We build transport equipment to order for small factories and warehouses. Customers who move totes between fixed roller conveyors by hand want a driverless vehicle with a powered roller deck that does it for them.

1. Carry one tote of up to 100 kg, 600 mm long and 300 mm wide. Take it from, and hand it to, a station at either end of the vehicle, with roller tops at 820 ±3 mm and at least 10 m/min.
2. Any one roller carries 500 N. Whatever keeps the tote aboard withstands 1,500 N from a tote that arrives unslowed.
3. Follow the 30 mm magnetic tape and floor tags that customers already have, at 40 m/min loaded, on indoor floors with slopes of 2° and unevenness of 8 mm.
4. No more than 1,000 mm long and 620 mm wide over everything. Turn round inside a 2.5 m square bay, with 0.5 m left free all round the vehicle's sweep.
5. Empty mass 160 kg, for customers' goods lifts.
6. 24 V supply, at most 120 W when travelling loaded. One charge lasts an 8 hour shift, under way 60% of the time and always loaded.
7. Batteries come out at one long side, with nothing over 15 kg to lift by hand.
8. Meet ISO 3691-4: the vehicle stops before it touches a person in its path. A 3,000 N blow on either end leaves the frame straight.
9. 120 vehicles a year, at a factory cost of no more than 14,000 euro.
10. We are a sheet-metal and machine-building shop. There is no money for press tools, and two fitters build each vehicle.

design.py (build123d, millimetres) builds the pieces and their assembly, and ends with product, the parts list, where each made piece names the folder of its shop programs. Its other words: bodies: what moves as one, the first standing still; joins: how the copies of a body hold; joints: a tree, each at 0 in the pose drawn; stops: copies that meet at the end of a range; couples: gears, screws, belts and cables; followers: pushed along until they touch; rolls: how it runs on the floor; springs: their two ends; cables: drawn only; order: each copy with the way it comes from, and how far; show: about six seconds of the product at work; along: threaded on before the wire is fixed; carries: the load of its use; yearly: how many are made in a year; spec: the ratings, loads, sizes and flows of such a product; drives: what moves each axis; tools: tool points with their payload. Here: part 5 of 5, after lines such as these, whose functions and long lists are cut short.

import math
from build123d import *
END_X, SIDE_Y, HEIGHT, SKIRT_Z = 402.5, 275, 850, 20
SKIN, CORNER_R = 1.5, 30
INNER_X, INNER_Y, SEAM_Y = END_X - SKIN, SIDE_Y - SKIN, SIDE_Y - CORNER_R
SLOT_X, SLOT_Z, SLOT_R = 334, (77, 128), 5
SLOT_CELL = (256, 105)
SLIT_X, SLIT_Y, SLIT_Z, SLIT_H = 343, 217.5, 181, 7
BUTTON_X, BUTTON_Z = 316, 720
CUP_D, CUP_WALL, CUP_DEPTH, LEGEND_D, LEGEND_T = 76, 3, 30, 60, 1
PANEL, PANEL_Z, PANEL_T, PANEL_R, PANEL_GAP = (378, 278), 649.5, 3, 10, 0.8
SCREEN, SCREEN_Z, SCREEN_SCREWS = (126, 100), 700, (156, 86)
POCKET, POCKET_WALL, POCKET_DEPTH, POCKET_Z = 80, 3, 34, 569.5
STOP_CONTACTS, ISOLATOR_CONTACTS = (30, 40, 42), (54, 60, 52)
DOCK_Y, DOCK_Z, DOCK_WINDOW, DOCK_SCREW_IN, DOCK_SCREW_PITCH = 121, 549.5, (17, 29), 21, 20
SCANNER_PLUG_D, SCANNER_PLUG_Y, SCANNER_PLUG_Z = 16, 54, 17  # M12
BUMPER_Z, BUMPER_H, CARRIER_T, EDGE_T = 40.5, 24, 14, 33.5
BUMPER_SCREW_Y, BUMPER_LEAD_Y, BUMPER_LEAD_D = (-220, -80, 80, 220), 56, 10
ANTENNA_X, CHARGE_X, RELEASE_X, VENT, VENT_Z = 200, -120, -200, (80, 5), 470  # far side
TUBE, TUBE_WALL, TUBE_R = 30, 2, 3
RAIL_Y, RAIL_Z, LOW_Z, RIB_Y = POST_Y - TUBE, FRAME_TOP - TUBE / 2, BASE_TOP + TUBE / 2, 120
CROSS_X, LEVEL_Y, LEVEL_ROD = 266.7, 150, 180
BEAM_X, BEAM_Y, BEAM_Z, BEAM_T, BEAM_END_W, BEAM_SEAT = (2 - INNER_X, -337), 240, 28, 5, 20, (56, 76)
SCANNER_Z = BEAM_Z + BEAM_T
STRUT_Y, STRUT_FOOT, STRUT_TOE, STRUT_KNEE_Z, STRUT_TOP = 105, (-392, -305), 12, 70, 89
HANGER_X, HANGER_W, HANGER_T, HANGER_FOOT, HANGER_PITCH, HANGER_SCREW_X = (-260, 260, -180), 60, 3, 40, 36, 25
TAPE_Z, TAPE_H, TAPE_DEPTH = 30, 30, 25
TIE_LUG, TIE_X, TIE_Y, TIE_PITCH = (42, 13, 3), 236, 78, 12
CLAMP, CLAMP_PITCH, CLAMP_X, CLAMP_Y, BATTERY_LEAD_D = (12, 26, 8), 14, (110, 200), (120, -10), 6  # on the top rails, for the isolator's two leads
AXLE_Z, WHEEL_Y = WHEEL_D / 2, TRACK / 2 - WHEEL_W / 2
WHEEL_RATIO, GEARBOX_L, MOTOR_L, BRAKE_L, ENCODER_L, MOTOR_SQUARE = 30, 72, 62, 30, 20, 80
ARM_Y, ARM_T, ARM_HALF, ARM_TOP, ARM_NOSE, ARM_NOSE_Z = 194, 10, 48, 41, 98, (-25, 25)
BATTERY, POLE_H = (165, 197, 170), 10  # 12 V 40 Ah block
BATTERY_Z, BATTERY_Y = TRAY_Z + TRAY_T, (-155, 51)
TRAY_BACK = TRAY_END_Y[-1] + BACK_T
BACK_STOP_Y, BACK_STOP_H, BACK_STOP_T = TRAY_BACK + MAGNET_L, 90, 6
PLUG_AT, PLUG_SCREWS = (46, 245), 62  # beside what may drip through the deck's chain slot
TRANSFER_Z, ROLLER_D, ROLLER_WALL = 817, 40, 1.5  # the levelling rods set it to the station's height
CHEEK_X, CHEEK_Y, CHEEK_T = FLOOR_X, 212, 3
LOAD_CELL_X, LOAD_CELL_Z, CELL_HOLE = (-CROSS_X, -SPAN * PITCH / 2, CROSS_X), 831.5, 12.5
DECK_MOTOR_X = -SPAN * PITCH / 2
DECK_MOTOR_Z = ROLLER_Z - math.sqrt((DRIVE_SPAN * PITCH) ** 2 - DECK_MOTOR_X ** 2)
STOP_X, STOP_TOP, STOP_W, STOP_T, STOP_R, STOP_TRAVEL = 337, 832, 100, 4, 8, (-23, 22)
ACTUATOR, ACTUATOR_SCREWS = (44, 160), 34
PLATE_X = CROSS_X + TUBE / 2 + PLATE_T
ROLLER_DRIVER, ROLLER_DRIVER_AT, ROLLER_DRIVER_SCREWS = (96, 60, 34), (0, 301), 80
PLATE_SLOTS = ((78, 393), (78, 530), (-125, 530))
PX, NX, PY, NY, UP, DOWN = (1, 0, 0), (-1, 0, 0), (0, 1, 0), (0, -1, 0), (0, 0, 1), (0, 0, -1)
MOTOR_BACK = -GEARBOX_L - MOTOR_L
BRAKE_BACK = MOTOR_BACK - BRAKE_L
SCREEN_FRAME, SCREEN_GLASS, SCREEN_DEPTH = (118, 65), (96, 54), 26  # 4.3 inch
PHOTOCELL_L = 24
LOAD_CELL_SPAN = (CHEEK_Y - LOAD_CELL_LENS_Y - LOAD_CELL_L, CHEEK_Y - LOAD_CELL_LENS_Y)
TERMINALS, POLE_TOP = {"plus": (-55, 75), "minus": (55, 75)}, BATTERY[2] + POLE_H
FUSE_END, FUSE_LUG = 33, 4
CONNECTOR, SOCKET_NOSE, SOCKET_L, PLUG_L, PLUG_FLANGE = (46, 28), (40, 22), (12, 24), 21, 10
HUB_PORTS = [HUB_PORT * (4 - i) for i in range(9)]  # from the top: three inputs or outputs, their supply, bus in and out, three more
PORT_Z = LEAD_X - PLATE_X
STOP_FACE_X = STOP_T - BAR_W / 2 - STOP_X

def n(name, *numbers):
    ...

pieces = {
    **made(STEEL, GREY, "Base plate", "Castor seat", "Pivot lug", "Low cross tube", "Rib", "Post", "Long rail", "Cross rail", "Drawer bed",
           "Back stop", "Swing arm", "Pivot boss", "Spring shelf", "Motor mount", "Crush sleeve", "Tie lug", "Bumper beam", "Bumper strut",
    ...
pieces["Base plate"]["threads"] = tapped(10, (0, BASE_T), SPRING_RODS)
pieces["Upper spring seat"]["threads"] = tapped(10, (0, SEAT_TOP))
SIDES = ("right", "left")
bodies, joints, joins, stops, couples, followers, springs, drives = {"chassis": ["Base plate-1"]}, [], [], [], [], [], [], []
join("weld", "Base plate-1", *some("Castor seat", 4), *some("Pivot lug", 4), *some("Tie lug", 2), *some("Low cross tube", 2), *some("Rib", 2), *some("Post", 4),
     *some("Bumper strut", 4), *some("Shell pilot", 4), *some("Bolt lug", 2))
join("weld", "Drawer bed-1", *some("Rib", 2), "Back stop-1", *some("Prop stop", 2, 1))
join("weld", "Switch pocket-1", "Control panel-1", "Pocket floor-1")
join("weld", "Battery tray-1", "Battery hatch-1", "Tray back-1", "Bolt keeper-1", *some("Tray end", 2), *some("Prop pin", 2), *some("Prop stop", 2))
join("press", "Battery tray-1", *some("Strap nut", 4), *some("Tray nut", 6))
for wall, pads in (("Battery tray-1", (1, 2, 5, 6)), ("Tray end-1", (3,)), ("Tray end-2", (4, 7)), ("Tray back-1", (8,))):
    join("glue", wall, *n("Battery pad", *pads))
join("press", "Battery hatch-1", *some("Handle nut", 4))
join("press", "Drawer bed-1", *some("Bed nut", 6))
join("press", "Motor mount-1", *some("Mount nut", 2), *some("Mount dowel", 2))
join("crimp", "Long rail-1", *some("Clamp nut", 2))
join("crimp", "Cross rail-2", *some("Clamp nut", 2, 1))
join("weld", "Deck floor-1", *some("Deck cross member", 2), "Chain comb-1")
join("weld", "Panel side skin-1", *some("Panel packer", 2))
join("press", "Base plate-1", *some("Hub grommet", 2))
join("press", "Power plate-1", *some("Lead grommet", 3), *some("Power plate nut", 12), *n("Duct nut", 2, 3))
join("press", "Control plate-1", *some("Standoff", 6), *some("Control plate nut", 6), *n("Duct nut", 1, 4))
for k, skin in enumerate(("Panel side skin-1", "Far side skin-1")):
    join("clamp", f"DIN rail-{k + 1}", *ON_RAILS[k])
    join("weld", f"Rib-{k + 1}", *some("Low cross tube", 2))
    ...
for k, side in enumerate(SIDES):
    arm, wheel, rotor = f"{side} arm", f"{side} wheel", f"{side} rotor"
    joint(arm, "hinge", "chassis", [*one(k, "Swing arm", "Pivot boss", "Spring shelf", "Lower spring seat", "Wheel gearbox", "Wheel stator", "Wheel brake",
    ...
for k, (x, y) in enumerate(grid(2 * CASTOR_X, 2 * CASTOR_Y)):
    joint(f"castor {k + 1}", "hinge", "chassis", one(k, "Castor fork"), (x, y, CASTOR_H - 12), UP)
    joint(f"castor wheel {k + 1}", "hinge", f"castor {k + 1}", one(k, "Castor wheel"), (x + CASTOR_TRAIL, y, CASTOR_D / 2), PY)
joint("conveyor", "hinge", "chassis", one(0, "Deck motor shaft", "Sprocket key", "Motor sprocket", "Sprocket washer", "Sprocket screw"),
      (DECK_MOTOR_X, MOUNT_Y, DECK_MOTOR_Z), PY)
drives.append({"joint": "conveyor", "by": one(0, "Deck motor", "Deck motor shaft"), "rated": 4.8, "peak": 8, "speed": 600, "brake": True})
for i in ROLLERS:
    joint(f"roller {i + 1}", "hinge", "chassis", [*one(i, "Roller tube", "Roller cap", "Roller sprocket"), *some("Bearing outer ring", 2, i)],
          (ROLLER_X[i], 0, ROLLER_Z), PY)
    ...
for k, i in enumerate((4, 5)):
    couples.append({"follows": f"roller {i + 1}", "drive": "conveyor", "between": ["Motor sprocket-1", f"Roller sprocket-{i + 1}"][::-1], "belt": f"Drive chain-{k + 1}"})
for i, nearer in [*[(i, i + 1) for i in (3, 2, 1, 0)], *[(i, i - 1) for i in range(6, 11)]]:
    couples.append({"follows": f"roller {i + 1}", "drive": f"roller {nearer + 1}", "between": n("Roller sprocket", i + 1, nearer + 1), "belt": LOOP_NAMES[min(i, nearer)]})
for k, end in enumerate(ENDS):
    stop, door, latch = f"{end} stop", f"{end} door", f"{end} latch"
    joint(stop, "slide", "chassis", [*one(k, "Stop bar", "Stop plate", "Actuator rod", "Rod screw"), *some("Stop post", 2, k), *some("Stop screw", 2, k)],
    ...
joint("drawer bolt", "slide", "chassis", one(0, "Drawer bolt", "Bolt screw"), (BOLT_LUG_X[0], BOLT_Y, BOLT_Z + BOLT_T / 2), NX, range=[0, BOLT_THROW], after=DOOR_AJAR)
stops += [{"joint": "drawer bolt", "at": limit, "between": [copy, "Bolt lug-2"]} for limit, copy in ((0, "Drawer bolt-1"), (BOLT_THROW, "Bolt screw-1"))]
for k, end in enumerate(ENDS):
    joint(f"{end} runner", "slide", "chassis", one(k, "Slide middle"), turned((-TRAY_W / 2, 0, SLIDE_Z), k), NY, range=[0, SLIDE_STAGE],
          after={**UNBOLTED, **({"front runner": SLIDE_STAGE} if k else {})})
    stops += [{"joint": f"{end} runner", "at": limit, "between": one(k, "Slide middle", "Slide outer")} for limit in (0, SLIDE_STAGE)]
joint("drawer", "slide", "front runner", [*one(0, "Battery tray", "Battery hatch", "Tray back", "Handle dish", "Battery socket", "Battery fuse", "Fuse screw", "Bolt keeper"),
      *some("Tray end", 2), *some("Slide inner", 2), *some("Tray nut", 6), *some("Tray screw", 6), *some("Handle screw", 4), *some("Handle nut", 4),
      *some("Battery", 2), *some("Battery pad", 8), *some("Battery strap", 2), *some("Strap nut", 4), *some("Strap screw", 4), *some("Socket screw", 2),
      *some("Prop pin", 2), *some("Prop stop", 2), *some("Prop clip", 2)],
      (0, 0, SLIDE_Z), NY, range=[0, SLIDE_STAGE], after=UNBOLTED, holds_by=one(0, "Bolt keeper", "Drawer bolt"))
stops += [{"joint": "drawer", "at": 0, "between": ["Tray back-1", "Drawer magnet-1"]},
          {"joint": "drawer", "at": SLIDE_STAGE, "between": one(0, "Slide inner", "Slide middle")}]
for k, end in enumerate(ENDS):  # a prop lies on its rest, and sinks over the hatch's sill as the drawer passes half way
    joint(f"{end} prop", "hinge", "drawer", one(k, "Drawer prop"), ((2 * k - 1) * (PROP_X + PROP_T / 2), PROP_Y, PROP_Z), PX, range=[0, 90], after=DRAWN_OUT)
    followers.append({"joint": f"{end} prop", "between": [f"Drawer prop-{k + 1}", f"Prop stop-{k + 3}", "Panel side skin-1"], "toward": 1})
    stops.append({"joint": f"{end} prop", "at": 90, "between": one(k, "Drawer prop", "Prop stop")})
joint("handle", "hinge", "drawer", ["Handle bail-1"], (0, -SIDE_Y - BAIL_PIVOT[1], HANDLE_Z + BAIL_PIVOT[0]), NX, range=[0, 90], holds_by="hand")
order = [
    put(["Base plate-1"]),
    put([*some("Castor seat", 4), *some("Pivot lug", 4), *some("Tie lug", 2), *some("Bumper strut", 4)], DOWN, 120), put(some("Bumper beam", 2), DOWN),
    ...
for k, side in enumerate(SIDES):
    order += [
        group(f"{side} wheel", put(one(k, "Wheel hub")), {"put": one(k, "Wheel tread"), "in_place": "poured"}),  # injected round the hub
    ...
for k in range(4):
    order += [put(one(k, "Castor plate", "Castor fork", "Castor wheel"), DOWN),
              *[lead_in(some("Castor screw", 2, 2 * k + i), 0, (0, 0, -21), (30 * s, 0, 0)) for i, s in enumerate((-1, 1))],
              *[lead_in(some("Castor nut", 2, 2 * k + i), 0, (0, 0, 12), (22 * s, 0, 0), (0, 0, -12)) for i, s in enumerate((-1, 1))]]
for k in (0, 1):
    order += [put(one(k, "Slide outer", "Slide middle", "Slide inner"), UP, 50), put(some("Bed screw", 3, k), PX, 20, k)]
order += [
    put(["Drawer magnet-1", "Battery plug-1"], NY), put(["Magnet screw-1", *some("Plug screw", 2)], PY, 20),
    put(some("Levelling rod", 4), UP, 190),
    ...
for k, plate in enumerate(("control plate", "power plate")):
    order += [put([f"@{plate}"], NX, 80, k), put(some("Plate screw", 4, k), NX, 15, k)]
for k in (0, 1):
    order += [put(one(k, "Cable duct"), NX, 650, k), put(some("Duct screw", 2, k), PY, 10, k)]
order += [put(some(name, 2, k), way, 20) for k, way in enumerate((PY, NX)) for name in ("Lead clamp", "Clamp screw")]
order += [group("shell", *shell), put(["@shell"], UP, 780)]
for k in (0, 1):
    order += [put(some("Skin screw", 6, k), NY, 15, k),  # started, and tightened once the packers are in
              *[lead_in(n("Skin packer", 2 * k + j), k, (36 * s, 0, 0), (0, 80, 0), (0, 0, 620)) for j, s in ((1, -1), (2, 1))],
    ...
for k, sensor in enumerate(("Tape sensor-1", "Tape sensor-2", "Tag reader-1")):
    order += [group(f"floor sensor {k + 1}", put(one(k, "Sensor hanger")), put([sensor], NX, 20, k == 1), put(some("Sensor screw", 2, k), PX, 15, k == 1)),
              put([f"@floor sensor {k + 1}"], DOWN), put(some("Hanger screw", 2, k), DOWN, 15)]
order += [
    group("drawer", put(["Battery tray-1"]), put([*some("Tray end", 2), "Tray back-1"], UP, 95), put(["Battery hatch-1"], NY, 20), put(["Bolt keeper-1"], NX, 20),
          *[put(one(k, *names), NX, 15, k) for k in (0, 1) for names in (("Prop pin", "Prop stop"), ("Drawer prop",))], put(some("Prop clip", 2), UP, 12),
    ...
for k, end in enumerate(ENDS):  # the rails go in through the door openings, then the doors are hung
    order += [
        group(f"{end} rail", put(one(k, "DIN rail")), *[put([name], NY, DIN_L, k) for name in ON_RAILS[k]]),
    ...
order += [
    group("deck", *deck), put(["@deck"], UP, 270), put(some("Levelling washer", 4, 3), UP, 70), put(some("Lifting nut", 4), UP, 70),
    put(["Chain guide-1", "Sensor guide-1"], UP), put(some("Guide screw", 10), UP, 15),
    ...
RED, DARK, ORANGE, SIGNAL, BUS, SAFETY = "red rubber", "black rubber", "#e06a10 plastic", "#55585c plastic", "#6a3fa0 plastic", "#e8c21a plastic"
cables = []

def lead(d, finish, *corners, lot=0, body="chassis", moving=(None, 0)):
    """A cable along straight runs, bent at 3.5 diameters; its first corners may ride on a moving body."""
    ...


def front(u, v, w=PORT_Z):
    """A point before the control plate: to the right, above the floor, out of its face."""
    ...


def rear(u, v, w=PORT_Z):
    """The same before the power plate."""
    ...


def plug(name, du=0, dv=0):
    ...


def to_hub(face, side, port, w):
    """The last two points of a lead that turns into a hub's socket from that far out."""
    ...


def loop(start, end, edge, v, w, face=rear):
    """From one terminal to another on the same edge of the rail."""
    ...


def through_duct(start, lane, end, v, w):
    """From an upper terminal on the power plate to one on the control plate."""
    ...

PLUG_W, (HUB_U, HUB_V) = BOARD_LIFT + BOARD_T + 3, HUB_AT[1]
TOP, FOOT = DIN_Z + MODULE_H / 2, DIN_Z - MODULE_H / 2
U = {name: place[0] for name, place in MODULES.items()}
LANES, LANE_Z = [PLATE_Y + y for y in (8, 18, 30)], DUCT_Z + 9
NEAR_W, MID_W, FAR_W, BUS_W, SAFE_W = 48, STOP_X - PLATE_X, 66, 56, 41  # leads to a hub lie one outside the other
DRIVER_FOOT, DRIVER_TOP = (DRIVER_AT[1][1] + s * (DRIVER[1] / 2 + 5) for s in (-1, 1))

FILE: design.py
ROLLER_FOOT, ROLLER_TOP = (ROLLER_DRIVER_AT[1] + s * (ROLLER_DRIVER[1] / 2 + 5) for s in (-1, 1))
(_, LOW_SLOT), (_, HIGH_SLOT), (PILOT_SLOT_U, _) = PLATE_SLOTS

# battery rail
POLE_X, POLE_Z, FUSE_Z = TERMINALS["minus"][0], BATTERY_Z + BATTERY[2] + 7, BATTERY_Z + POLE_TOP + 10
POLE_Y, SOCKET_Y, PLUG_Y = [y + TERMINALS["minus"][1] for y in BATTERY_Y], TRAY_BACK + SOCKET_L[0] / 2, BACK_STOP_Y - PLUG_FLANGE / 2
PLUS_X, PLUG_TOP = 2 * PLUG_AT[0] - POLE_X, PLUG_AT[1] + CONNECTOR[1] / 2
ISOLATOR_BACK = -SIDE_Y + PANEL_T + POCKET_DEPTH + ISOLATOR_CONTACTS[2]
lead(6, DARK, (POLE_X - 8, POLE_Y[0], POLE_Z), (0, POLE_Y[0], POLE_Z), (0, 85, POLE_Z), (-POLE_X, 85, POLE_Z), (-POLE_X, POLE_Y[1] - 8, POLE_Z), body="drawer")
lead(6, RED, (-POLE_X, POLE_Y[0] + FUSE_END, FUSE_Z), (-POLE_X, -25, FUSE_Z), (-76, 15, FUSE_Z), (-76, SOCKET_Y, FUSE_Z), (-76, SOCKET_Y, 310),
     (PLUS_X, SOCKET_Y, 310), (PLUS_X, SOCKET_Y, PLUG_TOP), body="drawer")
lead(6, DARK, (POLE_X, POLE_Y[1] + 8, POLE_Z), (POLE_X, SOCKET_Y, POLE_Z), (POLE_X, SOCKET_Y, PLUG_TOP), body="drawer")
for finish, x, z, across, u in ((RED, PLUS_X, LOW_SLOT, 170, U["Main fuse"]), (DARK, POLE_X, 370, 150, 58)):
    lead(6, finish, (x, PLUG_Y, PLUG_TOP), (x, PLUG_Y, z), (across, PLUG_Y, z), (across, u, LOW_SLOT), rear(u, LOW_SLOT, 25), rear(u, FOOT, 25))
# The isolator's leads are clamped along the top rails. Their loop lets the panel come off, and can't hang nearer than 60 to the drawer.
LOOP_Y, ALONG_Y, ALONG_X = ISOLATOR_BACK + 26, (TUBE + BATTERY_LEAD_D) / 2 - RAIL_Y, CROSS_X - (TUBE + BATTERY_LEAD_D) / 2
for s, u in ((1, U["Main fuse"]), (-1, 58)):
    x, off = 12 * s, s * CLAMP_PITCH / 2
    low, rise, z = 505 + off, 65 - off, RAIL_Z + off
    lead(BATTERY_LEAD_D, RED, (x, ISOLATOR_BACK, POCKET_Z), (x, LOOP_Y, POCKET_Z), (x, LOOP_Y, low), (rise, LOOP_Y, low), (rise, ALONG_Y, POCKET_Z), (rise, ALONG_Y, z),
         (ALONG_X, ALONG_Y, z), (ALONG_X, u, z), (ALONG_X, u, HIGH_SLOT), rear(u, HIGH_SLOT, 25), rear(u, TOP, 25))
lead(6, RED, *loop(74, 118, FOOT, 390, 42))
for d, finish, x, u, w in ((5, RED, 6 - CHARGE_X, 104, 25), (5, DARK, -6 - CHARGE_X, 42, 25), (3.5, SAFETY, -CHARGE_X, -134, 12), (4, SAFETY, -RELEASE_X, -119, 9)):
    lead(d, finish, (x, SIDE_Y - 34, BUTTON_Z), (x, u, BUTTON_Z), (x, u, 678), rear(u, 678, w), rear(u, TOP, w))

# drive rail
lead(6, RED, *loop(38, U["Contactor"], FOOT, 390, 42))
lead(6, RED, *loop(U["Contactor"], -50, TOP, 520, 25))
lead(6, DARK, *loop(25, -72, TOP, 525, 42))
lead(7, DARK, rear(-82, FOOT), rear(-82, DRIVER_TOP))
lead(7, DARK, rear(-38, FOOT + 1), rear(-38, 390), rear(100, 390), rear(100, DRIVER_TOP))
lead(6, DARK, rear(-60, FOOT), rear(-60, 385), rear(-30, 355), rear(-30, ROLLER_TOP))
lead(4, DARK, rear(-70, FOOT, NEAR_W), rear(-70, HUB_V + HUB_PORTS[3], NEAR_W), *to_hub(rear, -1, 3, NEAR_W))
lead(4, DARK, rear(-84, TOP, 40), rear(-84, 545, 40), rear(LANES[1], 545, 40), rear(LANES[1], LANE_Z, 40), front(-LANES[1], LANE_Z, NEAR_W),
     front(-LANES[1], HUB_V + HUB_PORTS[3], NEAR_W), *to_hub(front, -1, 3, NEAR_W))
for d, finish, u, y, radius in ((7, ORANGE, 8, 60, 38), (4, DARK, -8, 30, 30)):  # deck motor and its brake
    lead(d, finish, rear(u, ROLLER_FOOT), rear(u, 235), rear(u, 235, 84), rear(y, 400, 84), rear(y, DECK_MOTOR_Z, 84), (DECK_MOTOR_X + radius, y, DECK_MOTOR_Z))
for side, s in zip(SIDES, (1, -1)):  # phases, encoder and brake hang in a bow between the swing arm and the tie lug
    phases, encoder, brake = (s * (TIE_Y + i * TIE_PITCH) for i in (1, 0, -1))
    across = ((58, 350), (-60, 392), (-96, 392), (-96, FOOT)) if s > 0 else ((-58, 380), (-108, 380), (-108, FOOT))
    to_relay = [rear(brake, 170), rear(s * 58, 205, 9), *[rear(u, v, 9) for u, v in across]]
    for d, finish, x, z, bow, u, way in ((8, ORANGE, MOTOR_SQUARE / 2 + 10, MOTOR_BACK + 20, (85, 52), phases, [rear(phases, DRIVER_FOOT)]),
                                         (5, SIGNAL, 23, BRAKE_BACK - 10, (60, 45), encoder, [rear(encoder, DRIVER_FOOT)]),
                                         (4, DARK, 33, BRAKE_BACK + 12, (50, 66), brake, to_relay)):
        y = s * (ARM_Y + z)
        lead(d, finish, (x, y, AXLE_Z), (85, y, AXLE_Z), (140, s * bow[0], bow[1]), (215, u, 118), rear(u, 118), *way, moving=(f"{side} arm", 2))

# logic rail
lead(6, DARK, *loop(25, U["Logic breaker"], FOOT, 392, 33))
lead(6, DARK, *through_duct(U["Logic breaker"], LANES[2], U["Battery guard"], 520, 33))
lead(5, DARK, *loop(U["Battery guard"], -112, TOP, 515, PORT_Z, front))
lead(5, DARK, *loop(-90, -40, TOP, 515, PORT_Z, front))
lead(3.5, SIGNAL, front(U["Battery guard"], FOOT, PLUG_W), plug("battery", -70), plug("battery"))
lead(4, DARK, front(-90, FOOT, NEAR_W), front(-90, HUB_V + HUB_PORTS[3], NEAR_W), *to_hub(front, 1, 3, NEAR_W))  # the lamp hubs' supply
lead(4, DARK, front(-125, TOP, 41), front(-125, 532, 41), front(-LANES[0], 532, 41), front(-LANES[0], LANE_Z, 41), rear(LANES[0], LANE_Z, NEAR_W),
     rear(LANES[0], HUB_V + HUB_PORTS[3], NEAR_W), *to_hub(rear, 1, 3, NEAR_W))
lead(6, DARK, front(U["Stabiliser"], FOOT, PLUG_W), plug("supply", -27), plug("supply"))
lead(6, SIGNAL, plug("safety"), plug("safety", 0, 40))
lead(5, SIGNAL, plug("radio"), plug("radio", 0, 21), plug("radio", 60, 21), front(U["Radio"], FOOT, PLUG_W))
lead(3.5, SIGNAL, plug("sounder"), plug("sounder", 0, 14), plug("sounder", 75, 14), front(U["Sounder"], FOOT, PLUG_W))
lead(3, DARK, (-ANTENNA_X, SIDE_Y - 14, BUTTON_Z), (-ANTENNA_X, -85, BUTTON_Z), (-ANTENNA_X, -85, 660), front(85, 660, 10), front(85, TOP, 10))
lead(5, SIGNAL, plug("screen"), plug("screen", 60), front(140, LANE_Z, 30), front(LANES[0], LANE_Z, 30),
     (-100, -LANES[0], LANE_Z), (-100, -LANES[0], 480), (-100, -190, 540), (-100, -190, SCREEN_Z), (-30, -190, SCREEN_Z),
     (-30, PANEL_T + SCREEN_DEPTH - SIDE_Y, SCREEN_Z))
lead(5, SIGNAL, (-225, -40, TAPE_Z + TAPE_H), (-225, -40, 118), (-225, -80, 118), front(80, 118), front(80, 165), front(125, 205), plug("tags", 45), plug("tags"))

# CAN bus, with 24 V for the hubs; it passes through the three drivers
lead(5, BUS, plug("front bus"), plug("front bus", -25), front(-135, HUB_V + HUB_PORTS[5], BUS_W), *to_hub(front, -1, 5, BUS_W))
lead(5, BUS, *reversed(to_hub(front, -1, 4, BUS_W)), *to_hub(front, 1, 4, BUS_W))
lead(5, BUS, plug("rear bus"), plug("rear bus", 24), front(104, LANE_Z, 39), front(LANES[1], LANE_Z, 39), rear(-LANES[1], LANE_Z, BUS_W),
     rear(-LANES[1], HUB_V, BUS_W), *to_hub(rear, -1, 4, BUS_W))
for s in (-1, 1):
    lead(5, BUS, rear(s * 128, DRIVER_FOOT), rear(s * 128, 218), rear(s * 128, 218, BUS_W), rear(s * 128, HUB_V + HUB_PORTS[5], BUS_W), *to_hub(rear, s, 5, BUS_W))
    lead(5, BUS, rear(s * 108, DRIVER_FOOT), rear(s * 108, 218), rear(s * 70, 218, 45), rear(s * 28, 218), rear(s * 28, ROLLER_FOOT))

# what each end brings to its hubs
LAMP_BACK = (CORNER_R - 16) / 2 - 6 / math.sqrt(2)
TAPE_U, TAPE_W = -28, HANGER_X[1] + TAPE_DEPTH / 2 - PLATE_X
for k, face in enumerate((front, rear)):
    lead(4, SIGNAL, face(TAPE_U, TAPE_Z + TAPE_H, TAPE_W), face(TAPE_U, 85, TAPE_W), face(TAPE_U, 125), face(TAPE_U, 155), face(TAPE_U, 176, NEAR_W),
         face(-HUB_U, 176, NEAR_W), *to_hub(face, -1, 8, NEAR_W))
    lead(4, DARK, face(3 - ACTUATOR[0] / 2, 640, MID_W), face(-HUB_U, 640, MID_W), *to_hub(face, -1, 1, MID_W))
    for s in (-1, 1):
        cell_y, cell_z = -s * SLOT_CELL[0], SLOT_CELL[1]
        port, way = (6, [(222, FAR_W), (HUB_U, FAR_W)]) if s > 0 else (8, [(-164, 8), (140, 8), (HUB_U, NEAR_W)])
        lead(4, SIGNAL, (CORNER_R - END_X - LAMP_BACK, -s * (SEAM_Y + LAMP_BACK), SLIT_Z), *[front(u, SLIT_Z, w) for u, w in way],
             *to_hub(front, 1, port, way[-1][1]), lot=k)
        lead(4, SIGNAL, (PHOTOCELL_L - SLOT_X, cell_y, cell_z), (-215, cell_y, cell_z), (-215, -s * 52, cell_z), front(s * 52, cell_z), front(s * 52, 165),
             front(s * 52, 190, MID_W), front(s * HUB_U, 190, MID_W), *to_hub(front, s, 7, MID_W), lot=k)
        lead(4, SIGNAL, (20 - INNER_X, -s * DOCK_Y, DOCK_Z), front(s * DOCK_Y, DOCK_Z, NEAR_W), front(s * HUB_U, DOCK_Z, NEAR_W), *to_hub(front, s, 0, NEAR_W), lot=k)
CELL_BACK, GAP_Y = LOAD_CELL_SPAN[0] - CHEEK_Y, -254
for s, face in ((1, front), (-1, rear)):
    x = -s * CROSS_X
    lead(4, SIGNAL, (x, CELL_BACK, LOAD_CELL_Z), (x, GAP_Y, LOAD_CELL_Z), (x, GAP_Y, 688), (x, -HUB_U, 688), face(s * HUB_U, 688, FAR_W), *to_hub(face, s, 2, FAR_W))
lead(4, SIGNAL, (-LOAD_CELL_X[1], CELL_BACK, LOAD_CELL_Z), (-LOAD_CELL_X[1], GAP_Y, LOAD_CELL_Z), (-LOAD_CELL_X[1], GAP_Y, 790), (-230, GAP_Y, 790),
     (-230, GAP_Y, 672), (-230, -HUB_U, 672), front(HUB_U, 672, MID_W), *to_hub(front, 1, 1, MID_W))

# stop circuit
BUTTON_W, CONTACTS_U = BUTTON_X - PLATE_X, INNER_Y - CUP_DEPTH - STOP_CONTACTS[2]
EDGE_U, UPPER_LANE_Z = U["Edge monitor"], LANE_Z + 9
FRONT_EDGE_WAY = [front(EDGE_U, 230, SAFE_W), front(EDGE_U, FOOT, SAFE_W)]
REAR_EDGE_WAY = [rear(-LANES[0], 190, SAFE_W), rear(-LANES[0], LANE_Z, SAFE_W), (60, -LANES[0], LANE_Z), (20, -LANES[0], UPPER_LANE_Z), (-20, -LANES[1], UPPER_LANE_Z),
                 front(LANES[1], UPPER_LANE_Z, 45), front(LANES[1], 565, 45), front(EDGE_U - 5, 565, 45), front(EDGE_U - 5, TOP, 45)]
for face, button_u, bumper_way, scanner_way in ((front, -20, FRONT_EDGE_WAY, [(15, FOOT)]), (rear, -120, REAR_EDGE_WAY, [(-143, 200), (-143, FOOT)])):
    lead(5, SAFETY, face(CONTACTS_U, BUTTON_Z, BUTTON_W), *[face(u, v, BUTTON_W) for u, v in ((165, BUTTON_Z), (165, 580), (button_u, 580), (button_u, TOP))])
    lead(4, SAFETY, face(-BUMPER_LEAD_Y, BUMPER_Z, END_X + CARRIER_T - PLATE_X), face(-BUMPER_LEAD_Y, BUMPER_Z, 54), face(-38, 105), face(-38, 165),
         face(-38, 190, SAFE_W), *bumper_way)
    lead(7, SAFETY, face(SCANNER_PLUG_Y, SCANNER_Z + SCANNER_PLUG_Z + SCANNER_PLUG_D / 2), face(SCANNER_PLUG_Y, 70), face(38, 105), face(38, 165),
         face(15, 200, SAFE_W), *[face(u, v, SAFE_W) for u, v in scanner_way])
lead(5, SAFETY, *loop(EDGE_U, -28, TOP, 515, 33, front))  # edge monitor: supply and both contacts
lead(11, SAFETY, *through_duct(U["Safety terminals"], -LANES[2], 30, 540, 36))
lead(4, SAFETY, (BUTTON_X, 34 - SIDE_Y, BUTTON_Z), rear(-155, BUTTON_Z, BUTTON_W), rear(-155, 660, BUTTON_W), rear(-155, 620), rear(-155, TOP))
PILOT_LEAD_Y = PLUG_Y - 10  # the plug's pilot lead keeps behind the drawer, and then to the power plate's back
lead(3.5, SAFETY, (PLUG_AT[0], PILOT_LEAD_Y, PLUG_TOP), (PLUG_AT[0], PILOT_LEAD_Y, 300), rear(PILOT_LEAD_Y, 300, -7), rear(PILOT_LEAD_Y, 490, -7), rear(-95, 490, -7),
     rear(PILOT_SLOT_U, 490, -24), rear(PILOT_SLOT_U, HIGH_SLOT, -24), rear(PILOT_SLOT_U, HIGH_SLOT, 15), rear(PILOT_SLOT_U, TOP, 15))
lead(4, SAFETY, *loop(-130, -100, TOP, 512, 49))  # brake relay: coil, mirror contact and supply
lead(4, SAFETY, *loop(-142, -18, TOP, 521, 49))  # contactor: coil and mirror contact
lead(5, SAFETY, rear(-124, FOOT), rear(-124, DRIVER_TOP))  # the drivers' safe torque off, with the wheels' encoder repeats
lead(5, SAFETY, rear(-133, FOOT, 30), rear(-133, 383, 30), rear(125, 383, 30), rear(125, DRIVER_TOP, 24))
lead(4, SAFETY, rear(-145, FOOT, 30), rear(-145, 371, 30), rear(20, 371, 30), rear(20, 350), rear(20, ROLLER_TOP))

product = {
    "name": "Roller conveyor transfer AGV",
    "yearly": 120,
    "pieces": pieces,
    "bodies": bodies,
    "joins": joins,
    "joints": joints,
    "stops": stops,
    "couples": couples,
    "followers": followers,
    "springs": springs,
    "drives": drives,
    "tools": [{"on": "Deck floor-1", "at": [0, 0, TRANSFER_Z], "payload_kg": 100}],
    "rolls": {"along": [1, 0, 0], "wheels": [*[[f"{side} wheel", f"Wheel tread-{k + 1}"] for k, side in enumerate(SIDES)],
                                             *[[f"castor wheel {k}", f"Castor wheel-{k}"] for k in range(1, 5)]]},
    "carries": [{"on": n("Roller tube", *range(3, 10)), "newtons": 981}],
    "cables": cables,
    "order": order,
    "show": [{"move": {"roll": -500, "front stop": STOP_TRAVEL[1], "rear stop": STOP_TRAVEL[1]}, "seconds": 1.5},
             {"move": {"front stop": STOP_TRAVEL[0]}, "seconds": 1.5},
             {"move": {"conveyor": -900}, "seconds": 1.5, "steady": True},
             {"move": {"front stop": 0, "rear stop": 0}, "seconds": 0.9},
             {"move": {"roll": 0}, "seconds": 1.2}],
    # Travel itself takes 71 W loaded (112 in all, of the rated 120) and 45 empty, rollers and stops 2 on the mean. Under way for 60% of a shift,
    # with every other trip loaded, that is 30 + 0.6 x (11 + 58) + 2 = 73 W, or 11.9 h; with every trip loaded, 81 W and 10.7 h.
    "spec": {"size": [2 * (END_X + CARRIER_T + EDGE_T), 2 * SIDE_Y, HEIGHT], "grams": 160000, "volts": 24, "watts": 120, "run_hours": 8,
             "loads": [{"on": "Roller tube-6", "newtons": 500, "way": DOWN},  # one roller's rating
                       {"on": "Stop plate-1", "newtons": 1500, "way": NX, "at": [STOP_FACE_X, 0, STOP_TOP - 4]},  # a tote that arrives unslowed
                       {"on": "Bumper beam-1", "newtons": 3000, "way": PX, "at": [BEAM_X[0], STRUT_Y, BEAM_Z + BEAM_T / 2]}]},  # a blow that bottoms the edge
}
